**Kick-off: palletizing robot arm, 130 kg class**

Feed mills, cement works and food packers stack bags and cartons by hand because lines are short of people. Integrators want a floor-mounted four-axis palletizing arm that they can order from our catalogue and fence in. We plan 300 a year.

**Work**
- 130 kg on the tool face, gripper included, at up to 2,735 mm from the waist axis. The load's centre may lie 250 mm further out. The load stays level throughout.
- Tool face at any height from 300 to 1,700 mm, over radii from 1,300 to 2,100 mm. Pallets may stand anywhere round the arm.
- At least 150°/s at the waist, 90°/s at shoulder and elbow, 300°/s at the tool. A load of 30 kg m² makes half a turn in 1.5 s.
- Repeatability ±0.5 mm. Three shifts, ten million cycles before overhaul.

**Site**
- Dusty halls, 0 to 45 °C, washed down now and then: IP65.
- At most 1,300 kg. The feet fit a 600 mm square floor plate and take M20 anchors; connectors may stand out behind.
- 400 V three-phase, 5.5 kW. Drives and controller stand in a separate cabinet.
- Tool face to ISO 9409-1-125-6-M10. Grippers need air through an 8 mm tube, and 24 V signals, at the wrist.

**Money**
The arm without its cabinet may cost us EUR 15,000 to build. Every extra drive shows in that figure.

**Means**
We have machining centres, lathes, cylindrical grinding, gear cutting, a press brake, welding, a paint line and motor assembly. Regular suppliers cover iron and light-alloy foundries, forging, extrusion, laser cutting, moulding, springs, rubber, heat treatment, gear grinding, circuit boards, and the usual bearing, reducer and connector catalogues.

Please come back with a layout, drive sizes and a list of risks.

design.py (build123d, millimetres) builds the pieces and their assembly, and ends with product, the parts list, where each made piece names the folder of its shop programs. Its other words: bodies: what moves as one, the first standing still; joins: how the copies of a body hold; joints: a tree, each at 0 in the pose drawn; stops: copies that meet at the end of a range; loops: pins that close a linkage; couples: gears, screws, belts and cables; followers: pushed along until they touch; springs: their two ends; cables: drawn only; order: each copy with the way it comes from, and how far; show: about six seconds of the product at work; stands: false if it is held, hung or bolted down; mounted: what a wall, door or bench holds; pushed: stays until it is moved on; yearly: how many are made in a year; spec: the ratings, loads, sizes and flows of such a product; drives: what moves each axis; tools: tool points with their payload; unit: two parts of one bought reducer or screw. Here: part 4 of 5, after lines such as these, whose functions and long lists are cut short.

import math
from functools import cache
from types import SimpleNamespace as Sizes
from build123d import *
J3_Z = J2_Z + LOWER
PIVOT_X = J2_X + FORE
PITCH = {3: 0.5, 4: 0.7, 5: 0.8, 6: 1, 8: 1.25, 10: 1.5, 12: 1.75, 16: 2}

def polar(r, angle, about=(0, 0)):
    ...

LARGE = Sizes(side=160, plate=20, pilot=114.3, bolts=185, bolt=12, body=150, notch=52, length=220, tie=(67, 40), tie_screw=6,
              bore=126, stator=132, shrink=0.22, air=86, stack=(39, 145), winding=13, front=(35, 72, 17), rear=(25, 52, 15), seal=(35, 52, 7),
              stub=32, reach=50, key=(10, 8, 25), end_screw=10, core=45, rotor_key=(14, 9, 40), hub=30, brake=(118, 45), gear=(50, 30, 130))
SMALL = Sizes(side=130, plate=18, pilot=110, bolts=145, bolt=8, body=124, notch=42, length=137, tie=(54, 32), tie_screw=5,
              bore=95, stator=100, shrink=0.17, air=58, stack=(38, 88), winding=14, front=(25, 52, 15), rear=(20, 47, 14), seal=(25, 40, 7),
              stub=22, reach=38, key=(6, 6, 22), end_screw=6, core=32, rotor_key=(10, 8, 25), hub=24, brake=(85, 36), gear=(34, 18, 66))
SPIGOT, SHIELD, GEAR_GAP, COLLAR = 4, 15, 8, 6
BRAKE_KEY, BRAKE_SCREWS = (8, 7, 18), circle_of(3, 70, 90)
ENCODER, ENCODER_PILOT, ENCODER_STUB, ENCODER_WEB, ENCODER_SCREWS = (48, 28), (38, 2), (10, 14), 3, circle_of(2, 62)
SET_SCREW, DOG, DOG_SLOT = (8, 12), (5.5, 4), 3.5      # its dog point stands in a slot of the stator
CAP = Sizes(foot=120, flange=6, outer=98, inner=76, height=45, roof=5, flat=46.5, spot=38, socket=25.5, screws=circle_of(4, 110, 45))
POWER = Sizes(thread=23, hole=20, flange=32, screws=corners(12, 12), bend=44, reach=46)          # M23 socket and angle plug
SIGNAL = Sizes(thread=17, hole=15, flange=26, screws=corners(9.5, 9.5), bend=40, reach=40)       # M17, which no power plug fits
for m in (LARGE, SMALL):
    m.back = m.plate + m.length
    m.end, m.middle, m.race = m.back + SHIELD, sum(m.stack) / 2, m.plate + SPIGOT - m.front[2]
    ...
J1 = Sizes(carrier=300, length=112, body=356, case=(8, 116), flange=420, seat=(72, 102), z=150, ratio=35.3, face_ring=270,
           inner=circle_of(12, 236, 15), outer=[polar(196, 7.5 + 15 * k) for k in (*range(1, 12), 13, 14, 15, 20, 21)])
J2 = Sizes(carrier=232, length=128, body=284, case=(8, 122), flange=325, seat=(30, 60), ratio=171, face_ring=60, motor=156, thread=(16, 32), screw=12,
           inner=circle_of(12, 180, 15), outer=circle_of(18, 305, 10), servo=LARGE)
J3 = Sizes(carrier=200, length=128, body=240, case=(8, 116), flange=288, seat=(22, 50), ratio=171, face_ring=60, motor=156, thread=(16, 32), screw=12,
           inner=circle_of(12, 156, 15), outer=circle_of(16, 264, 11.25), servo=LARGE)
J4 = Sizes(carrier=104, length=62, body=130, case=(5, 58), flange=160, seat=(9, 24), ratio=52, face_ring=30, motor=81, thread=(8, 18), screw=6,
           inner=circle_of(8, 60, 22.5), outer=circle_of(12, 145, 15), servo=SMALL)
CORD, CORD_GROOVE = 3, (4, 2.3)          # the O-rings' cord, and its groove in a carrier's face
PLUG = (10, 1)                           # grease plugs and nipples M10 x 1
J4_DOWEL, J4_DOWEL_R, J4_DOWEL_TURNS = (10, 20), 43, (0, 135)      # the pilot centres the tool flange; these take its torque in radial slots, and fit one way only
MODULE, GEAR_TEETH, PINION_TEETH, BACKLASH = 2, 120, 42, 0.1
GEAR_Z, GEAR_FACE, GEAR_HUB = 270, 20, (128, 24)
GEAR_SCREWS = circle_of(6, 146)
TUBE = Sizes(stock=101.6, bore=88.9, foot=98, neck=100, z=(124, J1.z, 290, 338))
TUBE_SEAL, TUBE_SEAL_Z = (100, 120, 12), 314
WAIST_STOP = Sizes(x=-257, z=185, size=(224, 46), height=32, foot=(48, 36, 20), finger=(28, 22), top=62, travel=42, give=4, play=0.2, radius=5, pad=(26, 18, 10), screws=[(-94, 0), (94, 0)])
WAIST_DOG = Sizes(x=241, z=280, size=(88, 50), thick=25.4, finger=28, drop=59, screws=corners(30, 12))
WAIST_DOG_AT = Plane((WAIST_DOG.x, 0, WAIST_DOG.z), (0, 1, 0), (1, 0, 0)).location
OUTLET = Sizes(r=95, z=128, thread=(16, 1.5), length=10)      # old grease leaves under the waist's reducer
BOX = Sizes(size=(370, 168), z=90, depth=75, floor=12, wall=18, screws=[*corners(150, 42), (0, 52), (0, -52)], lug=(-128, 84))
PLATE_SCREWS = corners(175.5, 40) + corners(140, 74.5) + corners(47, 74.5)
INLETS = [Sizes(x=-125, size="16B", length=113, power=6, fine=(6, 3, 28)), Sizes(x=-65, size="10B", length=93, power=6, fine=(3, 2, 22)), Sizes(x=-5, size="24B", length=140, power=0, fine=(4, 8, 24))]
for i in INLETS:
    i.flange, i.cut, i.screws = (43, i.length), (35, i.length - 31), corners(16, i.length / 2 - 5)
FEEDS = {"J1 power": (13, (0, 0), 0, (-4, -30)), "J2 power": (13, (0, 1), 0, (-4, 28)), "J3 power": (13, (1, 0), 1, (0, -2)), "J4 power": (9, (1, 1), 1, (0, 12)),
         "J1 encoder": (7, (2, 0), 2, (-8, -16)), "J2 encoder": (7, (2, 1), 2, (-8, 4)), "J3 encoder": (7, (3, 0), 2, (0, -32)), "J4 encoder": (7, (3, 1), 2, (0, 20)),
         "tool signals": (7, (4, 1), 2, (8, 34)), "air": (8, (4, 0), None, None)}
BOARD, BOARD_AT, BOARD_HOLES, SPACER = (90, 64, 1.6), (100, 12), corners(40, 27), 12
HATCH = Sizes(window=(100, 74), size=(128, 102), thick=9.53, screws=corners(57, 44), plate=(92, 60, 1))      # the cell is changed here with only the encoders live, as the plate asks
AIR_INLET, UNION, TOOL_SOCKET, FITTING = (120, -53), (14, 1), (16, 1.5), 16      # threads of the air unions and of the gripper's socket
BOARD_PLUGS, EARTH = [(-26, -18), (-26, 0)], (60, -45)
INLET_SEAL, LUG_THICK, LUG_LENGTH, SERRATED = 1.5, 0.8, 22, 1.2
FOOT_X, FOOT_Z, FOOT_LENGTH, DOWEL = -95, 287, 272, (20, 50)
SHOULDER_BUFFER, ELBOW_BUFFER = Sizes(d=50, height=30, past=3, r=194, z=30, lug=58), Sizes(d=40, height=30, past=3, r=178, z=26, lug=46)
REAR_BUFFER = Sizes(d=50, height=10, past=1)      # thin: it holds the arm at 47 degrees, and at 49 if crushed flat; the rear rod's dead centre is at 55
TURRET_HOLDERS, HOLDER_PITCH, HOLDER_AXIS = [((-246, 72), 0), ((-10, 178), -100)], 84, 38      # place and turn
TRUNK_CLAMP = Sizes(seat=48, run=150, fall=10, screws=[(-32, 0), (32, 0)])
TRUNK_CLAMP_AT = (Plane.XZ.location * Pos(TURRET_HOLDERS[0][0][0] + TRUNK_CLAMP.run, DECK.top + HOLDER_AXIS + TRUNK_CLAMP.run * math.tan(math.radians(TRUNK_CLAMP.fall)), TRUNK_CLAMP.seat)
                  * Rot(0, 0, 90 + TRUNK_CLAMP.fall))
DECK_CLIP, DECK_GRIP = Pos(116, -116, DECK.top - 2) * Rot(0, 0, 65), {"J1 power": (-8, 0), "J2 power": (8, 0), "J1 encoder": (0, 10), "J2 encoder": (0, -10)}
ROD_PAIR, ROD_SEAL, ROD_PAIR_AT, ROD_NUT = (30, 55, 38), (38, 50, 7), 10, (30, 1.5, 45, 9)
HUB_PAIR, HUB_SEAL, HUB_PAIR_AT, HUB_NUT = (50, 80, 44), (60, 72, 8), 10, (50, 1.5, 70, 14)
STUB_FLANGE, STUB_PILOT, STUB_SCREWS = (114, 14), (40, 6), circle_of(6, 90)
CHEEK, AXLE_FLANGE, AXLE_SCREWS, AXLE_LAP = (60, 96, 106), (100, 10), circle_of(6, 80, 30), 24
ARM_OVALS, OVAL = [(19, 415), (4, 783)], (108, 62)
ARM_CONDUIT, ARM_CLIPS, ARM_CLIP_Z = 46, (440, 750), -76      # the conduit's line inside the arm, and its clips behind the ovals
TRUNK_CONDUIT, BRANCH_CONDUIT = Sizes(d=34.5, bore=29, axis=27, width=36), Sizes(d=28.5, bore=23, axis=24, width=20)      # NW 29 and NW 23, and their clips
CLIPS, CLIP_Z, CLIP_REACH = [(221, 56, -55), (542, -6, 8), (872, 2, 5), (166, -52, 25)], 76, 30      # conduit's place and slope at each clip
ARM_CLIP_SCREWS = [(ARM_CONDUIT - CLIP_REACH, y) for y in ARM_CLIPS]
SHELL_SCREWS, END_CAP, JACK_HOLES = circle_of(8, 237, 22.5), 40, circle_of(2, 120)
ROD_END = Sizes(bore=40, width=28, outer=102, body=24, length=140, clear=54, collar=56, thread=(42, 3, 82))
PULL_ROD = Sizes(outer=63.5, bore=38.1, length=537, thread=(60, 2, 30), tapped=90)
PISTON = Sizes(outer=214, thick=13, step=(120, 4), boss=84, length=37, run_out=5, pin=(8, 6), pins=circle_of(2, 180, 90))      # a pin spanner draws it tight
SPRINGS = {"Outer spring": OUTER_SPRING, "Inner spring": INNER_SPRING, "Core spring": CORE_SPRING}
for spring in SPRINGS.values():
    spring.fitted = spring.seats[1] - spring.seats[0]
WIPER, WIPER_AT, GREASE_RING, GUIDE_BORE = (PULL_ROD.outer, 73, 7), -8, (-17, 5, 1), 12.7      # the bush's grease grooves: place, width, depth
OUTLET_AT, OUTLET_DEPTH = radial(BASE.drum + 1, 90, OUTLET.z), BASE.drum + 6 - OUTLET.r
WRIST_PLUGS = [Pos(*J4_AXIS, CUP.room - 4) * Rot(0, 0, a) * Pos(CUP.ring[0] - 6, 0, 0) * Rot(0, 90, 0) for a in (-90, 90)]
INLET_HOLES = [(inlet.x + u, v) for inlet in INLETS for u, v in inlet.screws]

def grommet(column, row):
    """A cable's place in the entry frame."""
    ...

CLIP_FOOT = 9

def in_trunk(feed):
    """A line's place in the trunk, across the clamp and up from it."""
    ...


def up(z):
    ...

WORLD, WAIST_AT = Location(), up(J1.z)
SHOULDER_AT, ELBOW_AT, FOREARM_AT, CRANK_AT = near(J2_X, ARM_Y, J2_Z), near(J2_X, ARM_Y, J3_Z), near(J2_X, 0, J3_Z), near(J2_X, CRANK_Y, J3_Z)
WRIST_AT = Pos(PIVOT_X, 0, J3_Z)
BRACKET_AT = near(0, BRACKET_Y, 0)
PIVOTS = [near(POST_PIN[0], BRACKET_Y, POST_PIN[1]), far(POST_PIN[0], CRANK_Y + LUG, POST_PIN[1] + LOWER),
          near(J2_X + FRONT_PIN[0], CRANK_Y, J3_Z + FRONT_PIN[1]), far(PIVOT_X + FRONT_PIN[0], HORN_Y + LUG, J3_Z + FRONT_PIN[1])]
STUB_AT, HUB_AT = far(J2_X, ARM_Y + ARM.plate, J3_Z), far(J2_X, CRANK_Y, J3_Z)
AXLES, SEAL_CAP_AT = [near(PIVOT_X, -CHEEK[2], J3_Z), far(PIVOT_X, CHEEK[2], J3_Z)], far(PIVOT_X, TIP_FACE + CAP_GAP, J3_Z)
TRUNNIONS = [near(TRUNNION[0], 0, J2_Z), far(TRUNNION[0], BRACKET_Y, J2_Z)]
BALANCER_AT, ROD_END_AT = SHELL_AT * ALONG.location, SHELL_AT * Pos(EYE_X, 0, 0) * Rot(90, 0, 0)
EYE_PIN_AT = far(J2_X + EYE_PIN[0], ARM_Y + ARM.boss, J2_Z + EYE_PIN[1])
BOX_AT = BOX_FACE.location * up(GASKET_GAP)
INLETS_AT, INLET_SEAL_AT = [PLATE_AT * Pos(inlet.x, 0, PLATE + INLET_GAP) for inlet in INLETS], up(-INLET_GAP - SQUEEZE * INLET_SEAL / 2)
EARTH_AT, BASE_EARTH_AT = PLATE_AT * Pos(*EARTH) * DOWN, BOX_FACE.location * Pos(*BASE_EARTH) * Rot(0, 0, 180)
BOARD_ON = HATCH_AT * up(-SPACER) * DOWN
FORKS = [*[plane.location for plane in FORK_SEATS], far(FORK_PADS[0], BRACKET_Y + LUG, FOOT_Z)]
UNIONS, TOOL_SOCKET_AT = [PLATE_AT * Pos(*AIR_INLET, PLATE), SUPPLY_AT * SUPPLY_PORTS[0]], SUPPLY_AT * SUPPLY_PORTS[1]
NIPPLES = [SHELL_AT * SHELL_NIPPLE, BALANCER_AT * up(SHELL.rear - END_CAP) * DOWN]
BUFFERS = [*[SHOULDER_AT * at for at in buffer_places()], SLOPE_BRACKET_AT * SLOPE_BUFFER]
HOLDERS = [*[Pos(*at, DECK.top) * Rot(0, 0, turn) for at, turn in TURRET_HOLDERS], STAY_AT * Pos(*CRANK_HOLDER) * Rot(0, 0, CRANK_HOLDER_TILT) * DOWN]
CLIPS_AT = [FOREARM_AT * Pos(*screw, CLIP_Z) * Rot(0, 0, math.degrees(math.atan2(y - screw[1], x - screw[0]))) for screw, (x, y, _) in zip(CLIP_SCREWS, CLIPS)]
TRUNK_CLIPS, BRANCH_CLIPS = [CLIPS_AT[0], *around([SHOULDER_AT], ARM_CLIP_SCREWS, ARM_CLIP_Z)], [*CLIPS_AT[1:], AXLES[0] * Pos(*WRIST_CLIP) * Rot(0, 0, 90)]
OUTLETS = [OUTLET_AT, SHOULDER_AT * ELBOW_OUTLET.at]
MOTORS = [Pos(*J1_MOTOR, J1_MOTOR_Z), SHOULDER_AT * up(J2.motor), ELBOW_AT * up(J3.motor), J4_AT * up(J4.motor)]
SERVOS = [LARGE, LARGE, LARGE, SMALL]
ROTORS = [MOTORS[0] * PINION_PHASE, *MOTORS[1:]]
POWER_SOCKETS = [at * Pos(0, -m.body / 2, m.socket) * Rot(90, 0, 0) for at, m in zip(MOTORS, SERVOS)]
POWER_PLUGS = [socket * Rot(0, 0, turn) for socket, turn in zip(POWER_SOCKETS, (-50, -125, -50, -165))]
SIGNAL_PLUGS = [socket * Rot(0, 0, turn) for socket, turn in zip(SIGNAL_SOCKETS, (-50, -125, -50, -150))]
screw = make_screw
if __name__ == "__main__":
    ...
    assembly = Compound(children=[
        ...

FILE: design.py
        *[at * up(CLIP_FOOT) * screw(8, 20) for at in [*TRUNK_CLIPS, *BRANCH_CLIPS, DECK_CLIP]],  # Clip screw
    ])


# ---------------------------------------------------------------- the product
ORANGE, BLACK, IRON, ALU = "#f58220 paint", "black paint", "ductile iron", "aluminium 6061-T6"


def made(material, finish, *names, **more):
    return {name: {"folder": name.lower().replace(" ", "_"), "material": material, "finish": finish, **more} for name in names}


def bought(what, finish, material, grams, **more):
    return {"bought": what, "finish": finish, "material": material, "grams": grams, **more}


def thread(d, pitch, start, end, male=False):
    return {"male": male, "d": d, "pitch": pitch, "from": list(start), "to": list(end)}


def threads(size, points, z0, z1):
    return [thread(size, PITCH[size], (x, y, z0), (x, y, z1)) for x, y in points]


def rings(name, what, grams, parts=(("inner ring", 0.3), ("outer ring", 0.7))):
    return {f"{name} {part}": bought(what, "steel", "bearing steel 100Cr6", round(grams * share)) for part, share in parts}


def reducer(axis, r, what, case, carrier):
    unit = lambda grams, **more: bought(f"{what}, with main bearings and output seal", "blackened steel", "steel", grams, **more)
    if r is J1:
        return {"J1 case": unit(case, threads=threads(12, r.outer, r.seat[1], r.seat[0])), "J1 carrier": unit(carrier), "J1 sun": unit(4400, threads=threads(8, GEAR_SCREWS, GEAR_Z, GEAR_Z - 18))}
    return {f"{axis} case": unit(case), f"{axis} carrier": unit(carrier, threads=threads(r.thread[0], r.inner, 0, r.thread[1])), f"{axis} input gear": unit(850 if r.servo is LARGE else 190)}


def creep_free(size):
    return "sealed deep-groove ball bearing 62{:02}, {}x{}x{}, creep-free type for aluminium housings".format(size[0] // 5, *size)


def servo(size, m, rating, holding, stator, rotor, brake, bearings):
    motor, stop = f"frameless servo motor {m.stator} mm, 400 V, {rating}, with thermal protector", f"spring-applied brake 24 V {holding}"
    return {**made(ALU, BLACK, f"{size} motor flange", f"{size} motor shield"), **made("aluminium 6063-T6", BLACK, f"{size} motor housing"), **made("alloy steel 42CrMo4", "steel", f"{size} motor shaft"),
            f"{size} stator": bought(motor, "copper", "steel", stator), f"{size} rotor": bought(motor, "steel", "steel", rotor),
            f"{size} brake body": bought(stop, "zinc steel", "steel", brake, threads=threads(5, BRAKE_SCREWS, m.back - SPIGOT, m.back - SPIGOT - 14)), f"{size} brake disc": bought(stop, "steel", "steel", brake // 8),
            f"{size} wave spring": bought(f"wave spring for a {m.front[1]} mm bearing, {6 * m.front[0]} N", "blackened steel", "spring steel", m.front[1] // 18, flexible=True),
            **rings(f"{size} front bearing", creep_free(m.front), bearings[0]), **rings(f"{size} rear bearing", creep_free(m.rear), bearings[1]),
            f"{size} shaft seal": seal(m.seal), f"{size} gear key": key(m.key), f"{size} rotor key": key(m.rotor_key)}


def seal(size):
    return bought("radial lip seal {}x{}x{}".format(*size), "black rubber", "rubber NBR", size[1] // 4)


def key(size):
    return {"bought": "parallel key DIN 6885 A {}x{}x{}".format(*size), "finish": "steel", "material": "steel C45"}


def tie_bolt(size, length):
    return bought(f"long socket-head tie bolt M{size}x{length}, class 8.8", "blackened steel", "steel", round(size ** 2 * length / 150), threads=[thread(size, PITCH[size], (0, 0, 24 - length), (0, 0, -length), True)])


def screwed_in(what, finish, material, grams, size, length):
    return bought(what, finish, material, grams, threads=[thread(*size, (0, 0, 0), (0, 0, -length), True)])


def connector(name, c, what, grams):
    return {f"{name} socket": bought(f"M{c.thread} flanged socket, {what}, with gasket", "nickel", "zinc", grams, threads=[thread(c.thread, 1, (0, 0, 6), (0, 0, 18), True)]),
            f"{name} plug": bought(f"M{c.thread} keyed angle plug, {what}", "nickel", "zinc", 3 * grams, threads=[thread(c.thread, 1, (0, 0, 8), (0, 0, 18))])}


def inlet_pieces(name, inlet, insert):
    return {f"{name} socket": bought(f"heavy-duty connector socket {inlet.size} with {insert}", "grey paint", "aluminium A380", 2 * inlet.length),
            f"{name} seal": bought(f"flat gasket for a {inlet.size} connector socket", "black rubber", "rubber NBR", 4)}


def locknut(name, size, grams):
    return bought(f"self-locking locknut {name} M{size[0]}x{size[1]}", "steel", "steel", grams, threads=[thread(size[0], size[1], (0, 0, 0), (0, 0, size[3]))])


# Class 12.9, set with thread adhesive, as are the threads of the piston and the rod end, and the stators' set screws, whose holes it seals
SCREWS = {"Box": "8x25", "Plate": "6x25", "Inlet": "4x10", "Earth": "5x8", "Base earth": "8x16", "Board": "3x8", "Entry": "5x25", "Hatch": "5x20", "J1 carrier": "16x120", "Gear": "8x25", "J1 case": "12x70",
          "Transport": "16x40", "Long transport": "16x80", "Bracket": "16x70", "J2 case": "12x50", "J2 carrier": "16x60", "J3 case": "12x55", "J3 carrier": "16x60", "Axle": "6x20", "Sleeve": "16x50",
          "Seal cap": "5x16", "J4 case": "6x30", "Flange": "8x20", "Supply": "6x16", "Stub": "10x30", "Crank cap": "6x20", "Rod cap": "5x12", "Rod pin": "5x16", "Balancer": "8x30", "Pin": "12x35", "Trunnion": "6x16",
          "Large gear": "10x100", "Large motor": "12x35", "Small gear": "6x40", "Small motor": "8x30", "Brake": "5x25", "Encoder": "3x8", "Disc": "4x8", "Cap": "4x12", "Socket": "3x8",
          "Stay": "8x25", "Holder": "8x16", "Clip": "8x20", "Trunk clamp": "8x20", "Stop": "16x40", "Dog": "12x35", "Slope": "16x60"}
PAIR, ROD_END_NAME, ENCODER_NAME = (("cones", 0.55), ("cups", 0.45)), "rod end with sealed self-aligning roller bearing, bore 40, M42x3", "multi-turn absolute encoder 23 bit, 5 V"
PIECES = {
    **made(IRON, BLACK, "Base", "Connector box", "Balancer shell"), **made("steel C45", BLACK, "Balancer cap"),
    **made(IRON, ORANGE, "Turret", "Link bracket", "Lower arm", "Forearm", "Crank", "Rear rod", "Upper rod"), **made("aluminium A356", ORANGE, "Wrist"),
    **made(ALU, ORANGE, "Rod cap", "Crank cap", "Trunnion cap", "Seal cap"), **made(ALU, BLACK, "Encoder cap"),
    **made("alloy steel 42CrMo4", ORANGE, "Rod pin", "Wrist axle", "Axle sleeve"), **made("alloy steel 42CrMo4", "blackened steel", "Crank stub", "Balancer pin", "Tool flange"),
    **made("steel C45", "blackened steel", "Pin collar", "Eye collar", "Pin washer", "Guide bar"), **made("mild steel S235", "zinc steel", "Cable tube"),
    **made("case-hardening steel 16MnCr5", "steel", "Centre gear", "Waist pinion"), **made("phosphor bronze", "bronze", "Front bush", "Guide bush"),
    **made("steel C45", "blackened steel", "Piston", threads=[thread(*PULL_ROD.thread[:2], (0, 0, PISTON.length), (0, 0, PISTON.run_out))]),
    **made("steel C45", "chrome", "Pull rod", threads=[thread(*PULL_ROD.thread[:2], (0, 0, 0), (0, 0, PULL_ROD.thread[2] - 4), True)]),
    **made("spring steel", "blackened steel", *SPRINGS), **made("rubber NBR", "black rubber", "Box gasket", "Plate gasket", "Hatch gasket"),
    **made("mild steel S235", BLACK, "Connector plate", "Battery hatch", "Conduit stay", "Supply bracket"), **made("FR4", "green", "Battery board"),
    **made("structural steel S355", ORANGE, "Slope bracket", "Stop dog"), **made("steel C45", BLACK, "Stop housing"), **made("steel C45", "blackened steel", "Stop slider"),
    **made("acetal (POM)", "black plastic", "Tube liner"),
    **made("mild steel S235", "brass", "Transport bracket"),      # zinc plated and passivated yellow
    **reducer("J1", J1, "hollow cycloidal reducer 3100 N m, ratio 35.3", 29000, 46000), **reducer("J2", J2, "cycloidal reducer 4900 N m, ratio 171", 21000, 35000),
    **reducer("J3", J3, "cycloidal reducer 3100 N m, ratio 171", 14000, 25000), **reducer("J4", J4, "cycloidal reducer 410 N m, ratio 52, tilting 1764 N m", 2500, 3700),
    **servo("Large", LARGE, "5.5 kW, 30 N m, 16.7 A, 1750 rpm, 3200 rpm at most", "31 W, 56 N m", 7400, 3200, 2900, (290, 130)), **servo("Small", SMALL, "1.5 kW, 7 N m, 4.4 A, 2000 rpm, 3000 rpm at most", "22 W, 10 N m", 2700, 600, 1100, (130, 106)),
    "Encoder housing": bought(ENCODER_NAME, "grey plastic", "PBT-GF30", 60), "Encoder disc": bought(ENCODER_NAME, "steel", "stainless steel 304", 20),
    **rings("Sun bearing", "deep-groove ball bearing 6824, 120x150x16", 540), **rings("Trunnion bearing", "sealed spherical roller bearing BS2-2209, 45x85x28", 700),
    **rings("Pinion bearing", "sealed deep-groove ball bearing 6011, 55x90x18", 390),
    "Sun wave spring": bought("wave spring for a 150 mm bearing, 400 N", "blackened steel", "spring steel", 9, flexible=True),
    **rings("Rod bearing", "tapered roller bearing pair 32006 DB with spacers, 30x55x38, 30 over the cups", 370, PAIR), **rings("Crank bearing", "tapered roller bearing pair 32010 DB with spacers, 50x80x44, 35 over the cups", 780, PAIR),
    **rings("Wrist bearing", "tapered roller bearing pair 32010 DB with long spacers, 50x80x84, 75 over the cups", 1250, PAIR),
    "Rod end eye": bought(ROD_END_NAME, "zinc steel", "steel C45", 1800, threads=[thread(*ROD_END.thread[:2], (ROD_END.thread[2] - ROD_END.length, 0, 0), (-ROD_END.length, 0, 0), True)]),
    "Rod end ball": bought(ROD_END_NAME, "steel", "bearing steel 100Cr6", 450),
    "Tube seal": seal(TUBE_SEAL), "Hub seal": seal(HUB_SEAL), "Rod seal": seal(ROD_SEAL), "Rod wiper": bought("metal-cased rod wiper {}x{}x{}".format(*WIPER), "black rubber", "rubber NBR", 18), "Brake key": key(BRAKE_KEY),
    "Crank locknut": locknut("KMK 10", HUB_NUT, 180), "Pin locknut": locknut("KMK 6", ROD_NUT, 60),
    "Bracket dowel": {"bought": "ISO2338 {}x{}".format(*DOWEL)}, "Flange dowel": {"bought": "ISO2338 {}x{}".format(*J4_DOWEL)},
    "Stator screw": screwed_in("dog-point set screw ISO 4028 M{}x{}".format(*SET_SCREW), "blackened steel", "steel", 3, (SET_SCREW[0], PITCH[SET_SCREW[0]]), SET_SCREW[1] - DOG[1]),
    **{f"{axis} {name}": {"bought": f"ORING {d}x{CORD}"} for axis, r in (("J1", J1), ("J2", J2), ("J3", J3), ("J4", J4)) for name, d in (("O-ring", r.body - 5), ("face O-ring", r.face_ring))},
    "Motor O-ring": {"bought": "ORING 118x2.5"},
    "Grease plug": screwed_in("screw plug M10x1 with captive sealing ring", "zinc steel", "steel", 7, PLUG, 8),
    "Outlet screw": screwed_in("taper closing screw DIN 906 M16x1.5", "zinc steel", "steel", 12, OUTLET.thread, OUTLET.length),
    "Grease nipple": screwed_in("grease nipple DIN 71412 A M10x1", "zinc steel", "steel", 6, PLUG, 5.5),
    "Balancer vent": screwed_in("breather M12 with membrane, IP67", "nickel", "brass C360", 14, (12, PITCH[12]), 8),
    "Air union": screwed_in("push-in bulkhead union M14x1 for 8 mm tube, with sealing ring", "nickel", "brass C360", 25, UNION, FITTING),
    "Tool socket": screwed_in("M12 panel socket, 8 poles, 24 V 2 A, M16x1.5", "nickel", "zinc", 25, TOOL_SOCKET, FITTING),
    **{name: screwed_in(f"polyurethane stop buffer {b.d}x{b.height} with M10 stud", "black rubber", "TPU", b.d + b.d * b.height // 30, (10, PITCH[10]), 14)
       for name, b in (("Buffer", SHOULDER_BUFFER), ("Rear buffer", REAR_BUFFER), ("Elbow buffer", ELBOW_BUFFER))},
    "Stop pad": bought("rubber buffer pad {}x{}x{}, 90 Shore A".format(*WAIST_STOP.pad), "black rubber", "rubber NBR", 6),
    "Hatch plate": bought("self-adhesive warning plate {}x{}x{}: empty the gripper, lock the cabinet's switch off, wait the minutes that the drives' maker states".format(*HATCH.plate), "#ffd100 paint", ALU, 15),
    **connector("Motor", POWER, "630 V, 30 A continuous", 45), **connector("Encoder", SIGNAL, "9 signal poles", 22),
    "Entry frame": bought("split cable entry frame 24B with ten slit grommets and gasket, IP65", "black plastic", "PA6", 150),
    **inlet_pieces("Inlet", INLETS[0], "power insert 6 x 40 A 690 V + 36 x 10 A + PE"), **inlet_pieces("Arm inlet", INLETS[1], "power insert 6 x 40 A 690 V + 12 x 10 A + PE"),
    **inlet_pieces("Signal inlet", INLETS[2], "signal insert 64 x 10 A + PE, gold-plated"),
    "Earth lug": bought("crimp ring terminal M5, 4 mm2", "nickel", "copper", 2), "Earth washer": bought("serrated lock washer DIN 6798 A 5.3", "zinc steel", "spring steel", 0.3),
    "Base earth lug": bought("crimp ring terminal M8, 4 mm2", "nickel", "copper", 2), "Base earth washer": bought("serrated lock washer DIN 6798 A 8.4", "zinc steel", "spring steel", 0.7),
    "Board spacer": bought("hexagon spacer M3x12, male and female", "brass", "brass C360", 2, threads=[thread(3, PITCH[3], (0, 0, 0), (0, 0, -4.5), True), thread(3, PITCH[3], (0, 0, SPACER), (0, 0, SPACER - 8))]),
    "Conduit holder": bought("split sliding conduit holder NW 29", "black plastic", "PA6", 130), "Conduit clip": bought("hinged conduit clip NW 29", "black plastic", "PA6", 30),
    "Conduit anchor": bought("split fixed conduit holder NW 29, ribbed", "black plastic", "PA6", 130),
    "Trunk clamp": bought("split conduit end clamp NW 29 with slit strain-relief star for 13, 9, 8 and 3 x 7 mm", "black plastic", "PA6", 60),

    "Branch clip": bought("hinged conduit clip NW 23", "black plastic", "PA6", 18), "Deck clamp": bought("hinged cable clamp with slit insert for 2 x 13 and 2 x 7 mm", "black plastic", "PA6", 50),
    "Large tie screw": tie_bolt(6, 240), "Small tie screw": tie_bolt(5, 155),
    **{f"{name} screw": {"bought": f"ISO4762 M{size}", "finish": "blackened steel"} for name, size in SCREWS.items()},
}
PIECES["J4 case"]["finish"] = ORANGE
PIECES["Lower arm"]["inside"] = BLACK      # the cored inside keeps the foundry's black primer


def each(name, count=1, lot=0):
    """The names of count copies; lot says which set of them."""
    count = count if isinstance(count, int) else len(count)
    return [f"{name}-{lot * count + k + 1}" for k in range(count)]


def one(*names, lot=0):
    return [f"{name}-{lot + 1}" for name in names]


def kind(k):
    """Motor k's size, and its number among the motors of that size."""
    return ("Large", k) if SERVOS[k] is LARGE else ("Small", 0)


def stator_side(k):
    size, n = kind(k)
    return [*one(*[f"{size} {part}" for part in ("motor flange", "motor housing", "motor shield", "stator", "brake body", "front bearing outer ring", "rear bearing outer ring", "wave spring", "shaft seal")], lot=n),
            *each(f"{size} tie screw", 4, n), *each(f"{size} motor screw", 4, n), *one("Encoder housing", "Encoder cap", "Motor O-ring", "Stator screw", "Motor socket", "Motor plug", "Encoder socket", "Encoder plug", lot=k),
            *each("Brake screw", 3, k), *each("Encoder screw", 2, k), *each("Cap screw", 4, k), *each("Socket screw", 8, k)]


GEARS = ["Waist pinion-1", "J2 input gear-1", "J3 input gear-1", "J4 input gear-1"]


def rotor_side(k):
    size, n = kind(k)
    return [*one(*[f"{size} {part}" for part in ("motor shaft", "rotor", "brake disc", "front bearing inner ring", "rear bearing inner ring", "gear key", "rotor key", "gear screw")], lot=n), *one("Brake key", "Encoder disc", "Disc screw", lot=k), GEARS[k],
            *one("Pinion bearing inner ring") * (k == 0)]


def pin_side(k):
    return [*one("Rod pin", "Pin collar", "Rod bearing cones", "Pin locknut", lot=k), *each("Rod pin screw", 4, k)]


def eye_side(k):
    return [*one("Rod seal", "Rod bearing cups", "Rod cap", lot=k), *each("Rod cap screw", 4, k)]


FOREARM_CLIPS, FOREARM_CLIP_SCREWS = ["Conduit clip-1", *each("Branch clip", 3)], ["Clip screw-1", *each("Clip screw", 3, 1)]
ARM_BUFFERS = one("Buffer", "Rear buffer", "Elbow buffer")
BODIES = {
    "base": ["Base-1"],
    "turret": [*one("Turret", "J1 case", "J1 O-ring", "Tube seal", "Link bracket", "J2 case", "J2 O-ring", "Deck clamp"), "Clip screw-8", "Sun bearing outer ring-2", *each("J1 case screw", J1.outer), *each("J2 case screw", J2.outer),
               *one("Conduit holder", "Conduit anchor", "Trunk clamp", "Sun wave spring", "Pinion bearing outer ring", "Stop dog"), *each("Trunk clamp screw", 2), *each("Dog screw", WAIST_DOG.screws),
               *each("Transport bracket", FORKS), *each("Transport screw", 6), *each("Long transport screw", 2), *each("Bracket screw", 2), *each("Bracket dowel", 2), *each("Grease plug", 4), *each("Holder screw", 4),
               *each("Trunnion bearing outer ring", 2), *each("Trunnion cap", 2), *each("Trunnion screw", 8), *stator_side(0), *stator_side(1), *pin_side(0)],
    "stop slider": ["Stop slider-1"],
    "centre gear": [*one("J1 sun", "Centre gear"), *each("Sun bearing inner ring", 2), *each("Gear screw", GEAR_SCREWS)],
    "lower arm": [*one("Lower arm", "J2 carrier", "J3 carrier", "Crank stub", "Crank bearing cones", "Crank locknut", "J2 face O-ring", "J3 face O-ring", "Balancer pin", "Eye collar", "Rod end ball", "Pin washer", "Pin screw"),
                  *each("J2 carrier screw", J2.inner), *each("J3 carrier screw", J3.inner), *each("Stub screw", STUB_SCREWS), *ARM_BUFFERS, "Grease plug-10", "Outlet screw-2",
                  *[name for k in (1, 2) for name in one("Conduit clip", "Clip screw", lot=k)]],
    "forearm": [*one("Forearm", "J3 case", "J3 O-ring", "Wrist bearing cups", "Seal cap"), "Hub seal-2", "Hub seal-3", *each("J3 case screw", J3.outer), *each("Seal cap screw", 4), *each("Grease plug", 2, 2),
                *FOREARM_CLIPS, *FOREARM_CLIP_SCREWS, "Slope bracket-1", *each("Slope screw", 2), "Buffer-2", *stator_side(2)],
    "wrist": [*one("Wrist", "Wrist bearing cones", "J4 case", "J4 O-ring", "Wrist axle", "Axle sleeve", "Sleeve screw", "Supply bracket", "Tool socket"), "Air union-2", "Branch clip-4", "Clip screw-7",
              *each("Axle screw", AXLE_SCREWS), *each("Supply screw", 2), *each("J4 case screw", J4.outer), *each("Grease plug", 2, 3), *stator_side(3), *pin_side(3)],
    "flange": [*one("Tool flange", "J4 carrier", "J4 face O-ring"), *each("Flange screw", J4.inner), *each("Flange dowel", 2), "Grease plug-9"],
    "crank": [*one("Crank", "Crank bearing cups", "Crank cap", "Hub seal", "Conduit stay"), "Conduit holder-2", *each("Crank cap screw", 4), *each("Stay screw", 2), *each("Holder screw", 2, 2), *pin_side(1), *pin_side(2)],
    "rear rod": ["Rear rod-1", *eye_side(0), *eye_side(1)],
    "upper rod": ["Upper rod-1", *eye_side(2), *eye_side(3)],
    "balancer": [*one("Balancer shell", "Balancer cap", "Guide bar", "Guide bush", "Front bush", "Rod wiper", *SPRINGS), *each("Grease nipple", 2), *each("Balancer vent", 2),
                 *each("Balancer screw", SHELL_SCREWS), *each("Trunnion bearing inner ring", 2)],
    "pull rod": one("Pull rod", "Piston", "Rod end eye"),
    **{f"J{k + 1} rotor": rotor_side(k) for k in range(4)},
}


def in_motors(*pairs):
    return [[f"{size} {name}-{n + 1}" for name in pair] for size, n in map(kind, range(4)) for pair in pairs]


PRESSED = [("Cable tube-1", "Base-1"), ("Pinion bearing inner ring-1", "Waist pinion-1"), ("Tube seal-1", "Turret-1"), ("Rod wiper-1", "Front bush-1"), *[(pin, "J4 carrier-1") for pin in each("Flange dowel", 2)],
           *[(ring, "J1 sun-1") for ring in each("Sun bearing inner ring", 2)], *[(pin, "Turret-1") for pin in each("Bracket dowel", 2)],
           ("Hub seal-1", "Crank-1"), ("Hub seal-2", "Forearm-1"), ("Hub seal-3", "Seal cap-1"), *zip(each("Rod seal", 4), 2 * ["Rear rod-1"] + 2 * ["Upper rod-1"]),
           ("Balancer pin-1", "Lower arm-1"), ("Front bush-1", "Balancer shell-1"), ("Guide bar-1", "Balancer cap-1"), ("Guide bush-1", "Guide bar-1"),
           *[(ring, "Balancer shell-1") for ring in each("Trunnion bearing inner ring", 2)],
           *in_motors(("shaft seal", "motor flange"), ("stator", "motor housing"), ("front bearing inner ring", "motor shaft"), ("rear bearing inner ring", "motor shaft"))]
BONDED = in_motors(("rotor", "motor shaft"))      # against a shoulder; its key takes the torque
BONDED += [(pad, "Stop housing-1") for pad in each("Stop pad", 2)] + [("Hatch plate-1", "Battery hatch-1")]


def point(frame, x=0, y=0, z=0):
    return [round(v, 4) for v in (frame * Pos(x, y, z)).position]


def way(frame, x=0, y=0, z=1):
    return [round(v, 6) for v in (frame * Pos(x, y, z)).position - frame.position]


def hinge(name, on, moves, frame, **more):
    return {"name": name, "type": "hinge", "on": on, "moves": moves, "at": point(frame), "axis": way(frame), **more}


def put(names, frame=None, travel=0):
    """One step: the copies come along the frame's z, from below if travel is negative."""
    names = [names] if isinstance(names, str) else names
    return {"put": names, "from": way(frame, z=math.copysign(1, travel)), "travel": abs(travel)} if frame else {"put": names}


def group(name, steps, frame=None, travel=0):
    return [{"group": name, "steps": steps}, put("@" + name, frame, travel)]


def motor_steps(k):
    """Build motor k on the bench, set it on its pad and screw it down."""
    (size, n), at, m, radial = kind(k), MOTORS[k], SERVOS[k], ROTORS[k] * Rot(0, 90, 0)
    part = lambda *names: one(*[f"{size} {name}" for name in names], lot=n)
    gear = group("pinion set", [put(GEARS[k]), put(one("Pinion bearing inner ring", "Pinion bearing outer ring"), at, 125)], at, -50) if k == 0 else [put(GEARS[k], at, -50)]
    bench = [put(part("motor flange")), put(part("shaft seal"), at, -15), put(part("wave spring"), at, 30),
             *group(f"J{k + 1} rotor set", [put(part("motor shaft")), put(part("rotor key"), radial, 15), put(part("rotor"), at, -210), put(part("front bearing inner ring", "front bearing outer ring"), at, -85), put(one("Brake key", lot=k), radial, 15)], at, 90),
             *group(f"J{k + 1} stator set", [put(part("motor housing")), put(part("stator"), at, -160), put(one("Stator screw", lot=k), POWER_SOCKETS[k], 20)], at, 300),
             *group(f"J{k + 1} shield set", [put(part("motor shield")), put(part("rear bearing inner ring", "rear bearing outer ring"), at, -30), put(part("brake body", "brake disc"), at, -20), put(each("Brake screw", 3, k), at, 35)], at, 100),
             put(each(f"{size} tie screw", 4, n), at, 250), put(one("Encoder housing", "Encoder disc", lot=k), at, 30), put(one("Disc screw", lot=k), at, 25), put(each("Encoder screw", 2, k), at, 35),
             put(one("Encoder cap", lot=k), at, 40), put(each("Cap screw", 4, k), at, 45), put(one("Motor socket", "Encoder socket", lot=k), POWER_SOCKETS[k], 20), put(each("Socket screw", 8, k), POWER_SOCKETS[k], 30),
             put(one("Motor O-ring", lot=k), at, -60), put(part("gear key"), radial, 15), *gear, put(part("gear screw"), at, -130)]
    return [*group(f"J{k + 1} motor", bench, at, m.gear[2] + 40), put(each(f"{size} motor screw", 4, n), at, m.end)]


def eye_steps(k):
    return [put(one("Rod bearing cones", "Rod bearing cups", lot=k), PIVOTS[k], 50), put(one("Rod seal", lot=k), PIVOTS[k], -15), put(one("Pin collar", lot=k), PIVOTS[k], -15)]


def pin_steps(k):
    at = PIVOTS[k]
    return [put(one("Rod pin", lot=k), at, -105), put(each("Rod pin screw", 4, k), at, -25), put(one("Pin locknut", lot=k), at, 15), put(one("Rod cap", lot=k), at, 15), put(each("Rod cap screw", 4, k), at, 20)]


def trunnion_steps():
    """Each bearing is pressed on against an anvil on the other trunnion's end, so the caps follow both."""
    bearings = [put(one("Trunnion bearing inner ring", "Trunnion bearing outer ring", lot=k), at, 45) for k, at in enumerate(TRUNNIONS)]
    return bearings + [step for k, at in enumerate(TRUNNIONS) for step in (put(one("Trunnion cap", lot=k), at, 20), put(each("Trunnion screw", 4, k), at, 25))]


def fork_steps(k):
    return [put(one("Transport bracket", lot=k), FORKS[k], 30), put(each("Transport screw", 2, k) if k < 3 else each("Long transport screw", 2), FORKS[k], 120)]


def clip_steps(k):
    """A clip goes in through the lower arm's oval, and slides to its pad."""
    (x, y), (u, v) = ARM_OVALS[k], ARM_CLIP_SCREWS[k]
    return [{"put": one("Conduit clip", lot=k + 1), "path": [way(SHOULDER_AT, 0, 0, 1), way(SHOULDER_AT, x - u - 22, y - v, 0), way(SHOULDER_AT, 0, 0, 90)]}, put(one("Clip screw", lot=k + 1), SHOULDER_AT, 95)]


FORWARD = Rot(0, 90, 0)
ORDER = [
    put("Base-1"), put("Cable tube-1", WORLD, 130), put("Outlet screw-1", OUTLET_AT, 20),
    *group("waist stop", [put("Stop housing-1"), put(each("Stop pad", 2), WORLD, -25), put("Stop slider-1", WORLD, -70)], WORLD, 70), put(each("Stop screw", 2), WORLD, 60),
    *group("waist reducer", [put(one("J1 carrier", "J1 case")), put("J1 O-ring-1", WORLD, 20), put("J1 face O-ring-1", WORLD, -10)], WORLD, 200), put(each("J1 carrier screw", J1.inner), WORLD, 145),
    *group("centre gear set", [put("J1 sun-1"), put(one("Sun bearing inner ring", "Sun bearing outer ring"), WORLD, -25), put("Centre gear-1", WORLD, 50), put(each("Gear screw", GEAR_SCREWS), WORLD, 40),
                               put(one("Sun bearing inner ring", "Sun bearing outer ring", lot=1), WORLD, 25)], WORLD, 140),
    *group("turret set", [put("Turret-1"), put("Tube seal-1", WORLD, -85), put("Sun wave spring-1", WORLD, -70)], WORLD, 100), put(each("J1 case screw", J1.outer), WORLD, 90), put(each("Grease plug", 2), WORLD, 30),
    put("Tube liner-1", WORLD, 30), put("Stop dog-1", WAIST_DOG_AT, 20), put(each("Dog screw", WAIST_DOG.screws), WAIST_DOG_AT, 40),
    put("Trunk clamp-1", TRUNK_CLAMP_AT, 15), put(each("Trunk clamp screw", 2), TRUNK_CLAMP_AT, 50), put("Deck clamp-1", WORLD, 20), put("Clip screw-8", WORLD, 60), *motor_steps(0),
    put(one("Conduit holder", "Conduit anchor"), WORLD, 20), put(each("Holder screw", 4), WORLD, 60), *fork_steps(0), *fork_steps(1), *fork_steps(2),
    *group("shoulder reducer", [put(one("J2 carrier", "J2 case")), put("J2 O-ring-1", SHOULDER_AT, 70), put("J2 face O-ring-1", SHOULDER_AT, -10)], SHOULDER_AT, -140), put(each("J2 case screw", J2.outer), SHOULDER_AT, -60),
    *group("lower arm set", [put("Lower arm-1"), put("Balancer pin-1", EYE_PIN_AT, -90), put("Eye collar-1", EYE_PIN_AT, 45), *[put(name, at, 20) for name, at in zip(ARM_BUFFERS, BUFFERS)],
                             put("Grease plug-10", SHOULDER_AT, -20), put("Outlet screw-2", OUTLETS[1], 20), *clip_steps(0), *clip_steps(1)], SHOULDER_AT, -60),
    put(each("J2 carrier screw", J2.inner), SHOULDER_AT, -70), put(each("Grease plug", 2, 1), SHOULDER_AT, 25), *motor_steps(1),
    *group("forearm set", [put("Forearm-1"), *group("elbow reducer", [put(one("J3 carrier", "J3 case")), put("J3 O-ring-1", ELBOW_AT, 80), put("J3 face O-ring-1", ELBOW_AT, -10)], ELBOW_AT, -130), put(each("J3 case screw", J3.outer), ELBOW_AT, -65),
                           put(one("Wrist bearing cones", "Wrist bearing cups"), SEAL_CAP_AT, 95), put("Seal cap-1", SEAL_CAP_AT, 15), put(each("Seal cap screw", 4), SEAL_CAP_AT, 25),
                           put("Hub seal-2", AXLES[0], 15), put("Hub seal-3", AXLES[1], 15), put(each("Grease plug", 2, 2), ELBOW_AT, 20), put(FOREARM_CLIPS, ELBOW_AT, 20), put(FOREARM_CLIP_SCREWS, ELBOW_AT, 55),
                           put("Slope bracket-1", ELBOW_AT, -20), put(each("Slope screw", 2), ELBOW_AT, -70), put("Buffer-2", BUFFERS[3], 20)], ELBOW_AT, 60),
    put(each("J3 carrier screw", J3.inner), ELBOW_AT, -130), *motor_steps(2),
    put("Crank stub-1", STUB_AT, 80), put(each("Stub screw", STUB_SCREWS), STUB_AT, 130),
    *group("crank set", [put("Crank-1"), put("Hub seal-1", HUB_AT, -15), put(one("Crank bearing cones", "Crank bearing cups"), HUB_AT, 55)], HUB_AT, 80),
    put("Crank locknut-1", HUB_AT, 20), put("Crank cap-1", HUB_AT, 20), put(each("Crank cap screw", 4), HUB_AT, 30),
    put("Conduit stay-1", HUB_AT, 20), put(each("Stay screw", 2), HUB_AT, 25), put("Conduit holder-2", HUB_AT, 20), put(each("Holder screw", 2, 2), HUB_AT, 60),
    *group("wrist set", [put("Wrist-1"), *group("wrist reducer", [put(one("J4 carrier", "J4 case")), put(each("Flange dowel", 2), WORLD, -20), put("J4 O-ring-1", WORLD, 40), put("J4 face O-ring-1", WORLD, -10)], WORLD, -50), put(each("J4 case screw", J4.outer), WORLD, -35),
                         *group("flange set", [put("Tool flange-1"), put("Grease plug-9", WORLD, -25)], WORLD, -20), put(each("Flange screw", J4.inner), WORLD, -40), *motor_steps(3),
                         *[put(f"Grease plug-{k + 7}", WRIST_AT * at, 20) for k, at in enumerate(WRIST_PLUGS)]], FORWARD, 130),
    put("Wrist axle-1", AXLES[0], 185), put(each("Axle screw", AXLE_SCREWS), AXLES[0], 25), put("Axle sleeve-1", AXLES[1], 75), put("Sleeve screw-1", AXLES[1], 75),
    put(["Supply bracket-1", "Branch clip-4"], AXLES[0], 20), put([*each("Supply screw", 2), "Clip screw-7"], AXLES[0], 60), put(["Air union-2", "Tool socket-1"], FORWARD, 25),
    *group("balancer set", [put("Balancer shell-1"), put("Front bush-1", BALANCER_AT, 70), put("Rod wiper-1", BALANCER_AT, 20), put("Grease nipple-1", NIPPLES[0], 20), *[put(name, BALANCER_AT, -540) for name in one(*SPRINGS)],
                            *group("piston set", [put("Pull rod-1"), put("Piston-1", BALANCER_AT, -45)], BALANCER_AT, -570), put(one("Rod end eye", "Rod end ball"), BALANCER_AT, 100),
                            *group("cap set", [put("Balancer cap-1"), put("Guide bar-1", BALANCER_AT, 35), put("Guide bush-1", BALANCER_AT, 50)], BALANCER_AT, -320),
                            put(each("Balancer screw", SHELL_SCREWS), BALANCER_AT, -45), put("Grease nipple-2", NIPPLES[1], 15)], TRUNNIONS[1], 280),
    put("Pin washer-1", EYE_PIN_AT, 20), put("Pin screw-1", EYE_PIN_AT, 45), put(each("Bracket dowel", 2), BRACKET_AT, -35), put("Link bracket-1", BRACKET_AT, -50), put(each("Bracket screw", 2), BRACKET_AT, -80),
    *fork_steps(3), *trunnion_steps(), put(each("Balancer vent", 2), NIPPLES[1], 15),
    *group("rear rod set", [put("Rear rod-1"), *eye_steps(0), *eye_steps(1)], FORWARD, -120), *pin_steps(0), *pin_steps(1),
    *group("upper rod set", [put("Upper rod-1"), *eye_steps(2), *eye_steps(3)], WORLD, 120), *pin_steps(2), *pin_steps(3),
    *[put(one("Motor plug", "Encoder plug", lot=k), POWER_SOCKETS[k], 20) for k in range(4)],
    put("Box gasket-1", BOX_AT, 20), *group("box set", [put("Connector box-1"), put("Entry frame-1", BOX_AT, -20), put(each("Entry screw", 4), BOX_AT, -35)], BOX_AT, 35), put(each("Box screw", BOX.screws), BOX_AT, 100),
    *[put(name, BOX_AT, 100) for name in one("Base earth washer", "Base earth lug", "Base earth screw")], put("Plate gasket-1", BOX_AT, 20),
    *group("plate set", [put("Connector plate-1"), put(one("Inlet seal", "Arm inlet seal", "Signal inlet seal"), BOX_AT, 10), put(one("Inlet socket", "Arm inlet socket", "Signal inlet socket"), BOX_AT, 30),
                         put(each("Inlet screw", INLET_HOLES), BOX_AT, 35),
                         put("Air union-1", BOX_AT, 25), *[put(name, EARTH_AT, 15) for name in one("Earth washer", "Earth lug", "Earth screw")]], BOX_AT, 50),
    put(each("Plate screw", PLATE_SCREWS), BOX_AT, 30), put("Hatch gasket-1", BOX_AT, 10),
    *group("hatch set", [put("Battery hatch-1"), put("Hatch plate-1", BOX_AT, 15), put(each("Board spacer", 4), BOX_AT, -15), put("Battery board-1", BOX_AT, -15), put(each("Board screw", 4), BOX_AT, -15)], BOX_AT, 50),
    put(each("Hatch screw", 4), BOX_AT, 30),
]

GREY = "light grey plastic"


def mark(body, at, along):
    return [body, [round(v, 2) for v in Vector(at)], [round(v, 3) for v in Vector(along).normalized()]]


def lay(body, radius, *stations):
    """A length of cable that is fast to one body: straight from station to station, with bends of this radius."""
    q = [Vector(station) for station in stations]
    legs = [(b - a).normalized() for a, b in zip(q, q[1:])]
    marks = [mark(body, q[0], legs[0])]
    for at, u, v in zip(q[1:], legs, legs[1:]):
        turn, inward = math.radians(u.get_angle(v)), (v - u * u.dot(v)).normalized()
        start, steps = at - u * radius * math.tan(turn / 2), math.ceil(2 * turn)
        for a in (turn * k / steps for k in range(steps + 1)):
            marks.append(mark(body, start + (u * math.sin(a) + inward * (1 - math.cos(a))) * radius, u * math.cos(a) + inward * math.sin(a)))
    return marks + [mark(body, q[-1], legs[-1])]


def strand(marks, offset):
    """A cable that lies in the conduit, off its middle."""
    side, out = Vector(offset), []
    for body, at, along in marks:
        side = (side - Vector(along) * side.dot(Vector(along))).normalized() * side.length
        out.append(mark(body, Vector(at) + side, along))
    return out


def pin(inlet, x, y, out=0):
    """A contact on the back of an inlet socket."""
    return point(INLETS_AT[inlet], x, y, -20 - out)


def mouth(feed, out=0):
    """Where a feed ends: in its motor plug, or behind its port on the supply bracket."""
    if feed in ("air", "tool signals"):
        return point(UNIONS[1] if feed == "air" else TOOL_SOCKET_AT, z=-FITTING - out)
    plugs, c = (POWER_PLUGS, POWER) if "power" in feed else (SIGNAL_PLUGS, SIGNAL)
    return point(plugs[int(feed[1]) - 1], c.reach + out, 0, c.bend)


def through(body, frame, x, z, half, sense=1):
    """Straight through a clip or holder, along its y or against it."""
    return [mark(body, point(frame, x, sense * y, z), way(frame, 0, sense, 0)) for y in (-half, half)]


def in_clip(body, frame, c, sense=1):
    return through(body, frame, CLIP_REACH, c.axis, c.width / 2, sense)


def on_arm(x, y, z):
    return point(SHOULDER_AT, x, y, z)


def up_to_waist(feed, lane):
    """From its inlet across the box, which leaves room to draw the plate off, through the entry frame, and in a hanging bow into the cable tube."""
    d, slot, inlet, contact = FEEDS[feed]
    (x, y), radius = grommet(*slot), 3.05 * d
    if contact:
        start = [pin(inlet, *contact), point(BOX_AT, INLETS[inlet].x + contact[0] + 14, contact[1], BOX_RUN), point(BOX_AT, x, y, BOX_RUN)]
    else:
        start = [point(UNIONS[0], z=-FITTING), point(BOX_AT, *AIR_INLET, BOX_RUN + 12), point(BOX_AT, x, y, BOX_RUN - 16)]
    low = BOX.z + y - BOW
    return lay("base", radius, *start, (-205, -x, BOX.z + y), (-110, (lane[1] - x) / 2, low), (*lane, low), (*lane, low + radius + 1))


def cable(d, finish, marks):
    return {"d": d, "finish": finish, "through": marks}


BOX_RUN, BOW, TUBE_TOP = 40, 50, TUBE.z[3] - 6
# The base's earth lead and the battery leads lie in loops, so that plate and hatch come off with them connected, and the earth is the last to be strained
EARTH_LOOP, BATTERY_LOOP = Sizes(half=36, drop=54, level=30), Sizes(run=60, width=24, level=24)
TRUNK_LANE, TRUNK_BEND = (-8, 12), 3.1 * TRUNK_CONDUIT.d
TRUNK_TURN, TRUNK_STAR, TRUNK_MOUTH, TRUNK_CORNER = (point(TRUNK_CLAMP_AT, 0, y, TRUNK_CONDUIT.axis) for y in (-64, -TRUNK_CONDUIT.width / 2, 0, TRUNK_CLAMP.run / math.cos(math.radians(TRUNK_CLAMP.fall))))
TO_TRUNK = lay("turret", 48, (*TRUNK_LANE, TUBE_TOP), (*TRUNK_LANE, 394), TRUNK_TURN, TRUNK_STAR)
TRUNK = [*lay("turret", TRUNK_BEND, TRUNK_MOUTH, TRUNK_CORNER, *[point(HOLDERS[1], 0, y, HOLDER_AXIS) for y in (-240, 30)]),
         mark("turret", (270, 290, 540), (0.5, 0.3, 0.9)),
         *lay("lower arm", TRUNK_BEND, on_arm(46, 276, -143), *[on_arm(ARM_CONDUIT, y, ARM_CLIP_Z + TRUNK_CONDUIT.axis) for y in (368, 815)], on_arm(54, 900, -140)),
         mark("lower arm", (420, 446, 1554), (0.7, 0.57, 0.4)), mark("crank", (517, 469, 1657), (0.4, -0.25, 0.88)), *through("crank", HOLDERS[2], 0, HOLDER_AXIS, 30, -1),
         mark("crank", (366, 219, 2120), (-0.47, -0.72, 0.5)), mark("crank", (319, -64, 2071), (0.04, -0.94, -0.33)), mark("forearm", (348, -164, 1940), (0.32, -0.03, -0.95)),
         *in_clip("forearm", CLIPS_AT[0], TRUNK_CONDUIT)]
# Past the first clip it forks: one branch runs back to the elbow's motor, the other along the forearm and over the wrist's pivot.
ELBOW_BRANCH = [mark("forearm", (492, -100, 1698), (-0.72, 0, -0.7)), mark("forearm", (454, -100, 1672), (-0.9, 0, -0.46)),
                *in_clip("forearm", CLIPS_AT[3], BRANCH_CONDUIT, -1), mark("forearm", (350, -108, 1622), (-0.88, -0.15, -0.45))]
WRIST_BRANCH = [TRUNK[-1], mark("forearm", (610, -100, 1666), (1, 0, 0.05)), *in_clip("forearm", CLIPS_AT[1], BRANCH_CONDUIT), mark("forearm", (930, -100, 1674), (1, 0, 0)),
                *in_clip("forearm", CLIPS_AT[2], BRANCH_CONDUIT), mark("wrist", (PIVOT_X - 60, -140, J3_Z + 26), (1, -0.05, 0)), *in_clip("wrist", BRANCH_CLIPS[3], BRANCH_CONDUIT, -1)]
TO_ELBOW = [TRUNK[-1], mark("forearm", (479, -102, 1706), (-0.2, 0.05, -1)), *ELBOW_BRANCH[1:]]
# The branch of each feed in the trunk, and its place in that, as an angle round its bore
IN_BRANCH = {"J3 power": (TO_ELBOW, 180), "J3 encoder": (TO_ELBOW, 40), "J4 power": (WRIST_BRANCH, 0), "J4 encoder": (WRIST_BRANCH, 100),
             "tool signals": (WRIST_BRANCH, 180), "air": (WRIST_BRANCH, 260)}
# The feeds of J1 and J2: lane in the cable tube, and the way from the deck clamp to the plug
ON_DECK = {"J1 power": ((8, -27), [(168, -226, 392)]), "J2 power": ((18, -16), []), "J1 encoder": ((2, -16), [(150, -220, 450)]), "J2 encoder": ((22, -28), [(180, -236, 390)])}


def feed_marks(feed):
    d = FEEDS[feed][0]
    radius, end = 3.05 * d, mouth(feed)
    if feed in ON_DECK:
        (lane, run), (x, z) = ON_DECK[feed], DECK_GRIP[feed]
        grip = [point(DECK_CLIP, CLIP_REACH + x, y, TRUNK_CONDUIT.axis + z) for y in (36, -62)]
        return [*up_to_waist(feed, lane), *lay("turret", radius, (*lane, TUBE_TOP - 12), (*lane, grip[0][2] + 58), *grip, *run, mouth(feed, 1.4 * radius), end)]
    (branch, turn), (x, z) = IN_BRANCH[feed], in_trunk(feed)
    offset = way(TRUNK_CLAMP_AT, x, 0, z)
    trunk = [*strand(TO_TRUNK[::-1], offset)[::-1], *strand(TRUNK, offset)]
    last = mark(branch[-1][0], end, Vector(end) - Vector(mouth(feed, 1)))
    return [*up_to_waist(feed, trunk[0][1][:2]), *trunk, *strand(branch[1:], (0, *polar((BRANCH_CONDUIT.bore - d) / 2, turn))), last]


def motor_leads(k):
    """Inside motor k: to the winding, its thermal protector and the brake, and to the encoder. The sockets are wired outside, and screwed on without turning."""
    m, body = SERVOS[k], CARRIERS[k]
    at = lambda r, z, x=0: point(MOTORS[k], x, -r, z)
    back, inside = m.body / 2 - 4, m.bore / 2 - 9
    # Each lead has 60 mm to spare, tucked in behind its socket
    return [*[cable(2.2, f"{colour} plastic", lay(body, 6.8, at(back, m.socket - 1, x), at(inside, m.socket - 1, x), at(inside, m.stack[1] + m.winding, x))) for colour, x in (("brown", -3), ("black", 0), ("grey", 3))],
            *[cable(1.2, "blue plastic", lay(body, 4, at(back, m.socket - 3.6, x), at(inside + 4, m.socket - 3.6, x), at(inside + 4, m.stack[1] + m.winding, x))) for x in (-1.5, 1.5)],
            *[cable(1.6, f"{colour} plastic", lay(body, 0, at(back, m.socket + 3, x), at(m.brake[0] / 2, m.brake_at + 3, x))) for colour, x in (("red", -1.5), ("white", 1.5))],
            cable(4, "black plastic", lay(body, 0, at(CAP.flat - 4, m.end + CAP.socket), at(ENCODER[0] / 2, m.end + CAP.socket - 2)))]


def base_earth_lead():
    """From inlet 1, round a loop over the box's floor, to the lug on the base."""
    e, lug = EARTH_LOOP, SERRATED + 3
    loop = [point(BASE_EARTH_AT, x, y, e.level) for x, y in ((e.half, 0), (e.half, e.drop), (-e.half, e.drop), (-e.half, 0))]
    return cable(4, "green-yellow plastic", lay("base", 12.5, pin(0, 11, 0), pin(0, 11, 0, 42), *loop, *[point(BASE_EARTH_AT, x, 0, lug) for x in (-e.half, -LUG_LENGTH)]))


def battery_lead(plug, contact, side):
    """From its plug, round a loop over the board, to inlet 3."""
    b, (x, y) = BATTERY_LOOP, plug
    loop = [point(BOARD_ON, x + u, y + side * v, b.level) for u, v in ((0, 0), (b.run, 0), (b.run, b.width), (0, b.width))]
    return cable(3, "red plastic", lay("base", 10, point(BOARD_ON, x, y, BOARD[2]), *loop, pin(2, 12, contact, 16), pin(2, 12, contact)))


CARRIERS = ["turret", "turret", "forearm", "wrist"]

# The cabinet holds the drives, the supplies and the stop circuit; its cables end at the three inlets.
# Rails:   3 x 400 V from drives 1 to 3, 16.7 A each (42 A for 3 s), and from drive 4, 4.4 A (11 A for 3 s);
#          24 V, 1.3 A a large brake and 0.9 A the small one, from the cabinet's supply through each drive's brake relay, and 2 A for the gripper;
#          5 V, 0.15 A an encoder, from its drive; 3.6 V, 0.1 mA an encoder, from the battery board while the cabinet is off.
# Motors:  the large winding gives 1.8 N m/A and 348 V at 3200 rpm. It is rated at 1750 rpm, and reaches the top speeds for the second that a move takes.
# Inlets:  1 (16B) and 2 (10B) each take six phases on their 40 A contacts, and two brakes and two thermal protectors on eight of their 10 A contacts;
#          3 (24B) takes 24 encoder cores, 8 of the gripper and 5 screens on its 64 contacts. No plug fits another housing.
# J1, J2:  motor, brake and thermal protector on 4 x 2.5 + 4 x 0.75 mm2 from inlet 1, through the deck clamp.
# J3, J4:  the same on 4 x 2.5 + 4 x 0.75 and on 4 x 0.75 + 4 x 0.34 mm2 from inlet 2, through the trunk.
# Signals: each encoder on three screened pairs, and the gripper's valves and sensors on 8 x 0.25 mm2, from inlet 3; its air in 8 mm tube from the plate's union.
# Stop:    the buttons on cabinet and pendant open two channels that cut all four drives and drop all four brakes.
# Service: a lockable switch on the cabinet cuts the current to motors and brakes, and leaves only the encoders live.
# Earth:   inlet 1 to the plate's earth screw, and to another in bare iron of the base; each motor's frame by the fourth core of its cable.
# Waist:   torsion cables for 360 degrees a metre, bare and free for 750 mm from the entry frame to the deck clamp or the trunk's clamp: 245 degrees a metre at the waist's stop.
# Trunk:   NW 29, 55% full. The clamp at its mouth grips the conduit and each line, and the anchor on the deck grips the conduit again.
#          From there 780 mm are laid over the shoulder, which asks 690 at most. Over the elbow it
#          slides in the crank's holder: 900 + 830 mm are laid, and the worst pose asks 635 + 930, with bends of three diameters round the castings.
CABLES = [
    *[cable(FEEDS[feed][0], "blue plastic" if feed == "air" else GREY, feed_marks(feed)) for feed in FEEDS],
    cable(TRUNK_CONDUIT.d, GREY, TRUNK), cable(BRANCH_CONDUIT.d, GREY, ELBOW_BRANCH), cable(BRANCH_CONDUIT.d, GREY, WRIST_BRANCH),
    *[lead for k in range(4) for lead in motor_leads(k)],
    cable(4, "green-yellow plastic", lay("base", 15, pin(0, 10, -36), pin(0, 10, -36, 18), point(EARTH_AT, -68, 0, 32), point(EARTH_AT, -40, 0, SERRATED + 3), point(EARTH_AT, -LUG_LENGTH, 0, SERRATED + 3))),
    base_earth_lead(), battery_lead(BOARD_PLUGS[0], 24, -1), battery_lead(BOARD_PLUGS[1], 8, 1),
]

WAIST_RATIO = J1.ratio * GEAR_TEETH / PINION_TEETH
EFFICIENCY, OVERLOAD = 0.8, 2.5
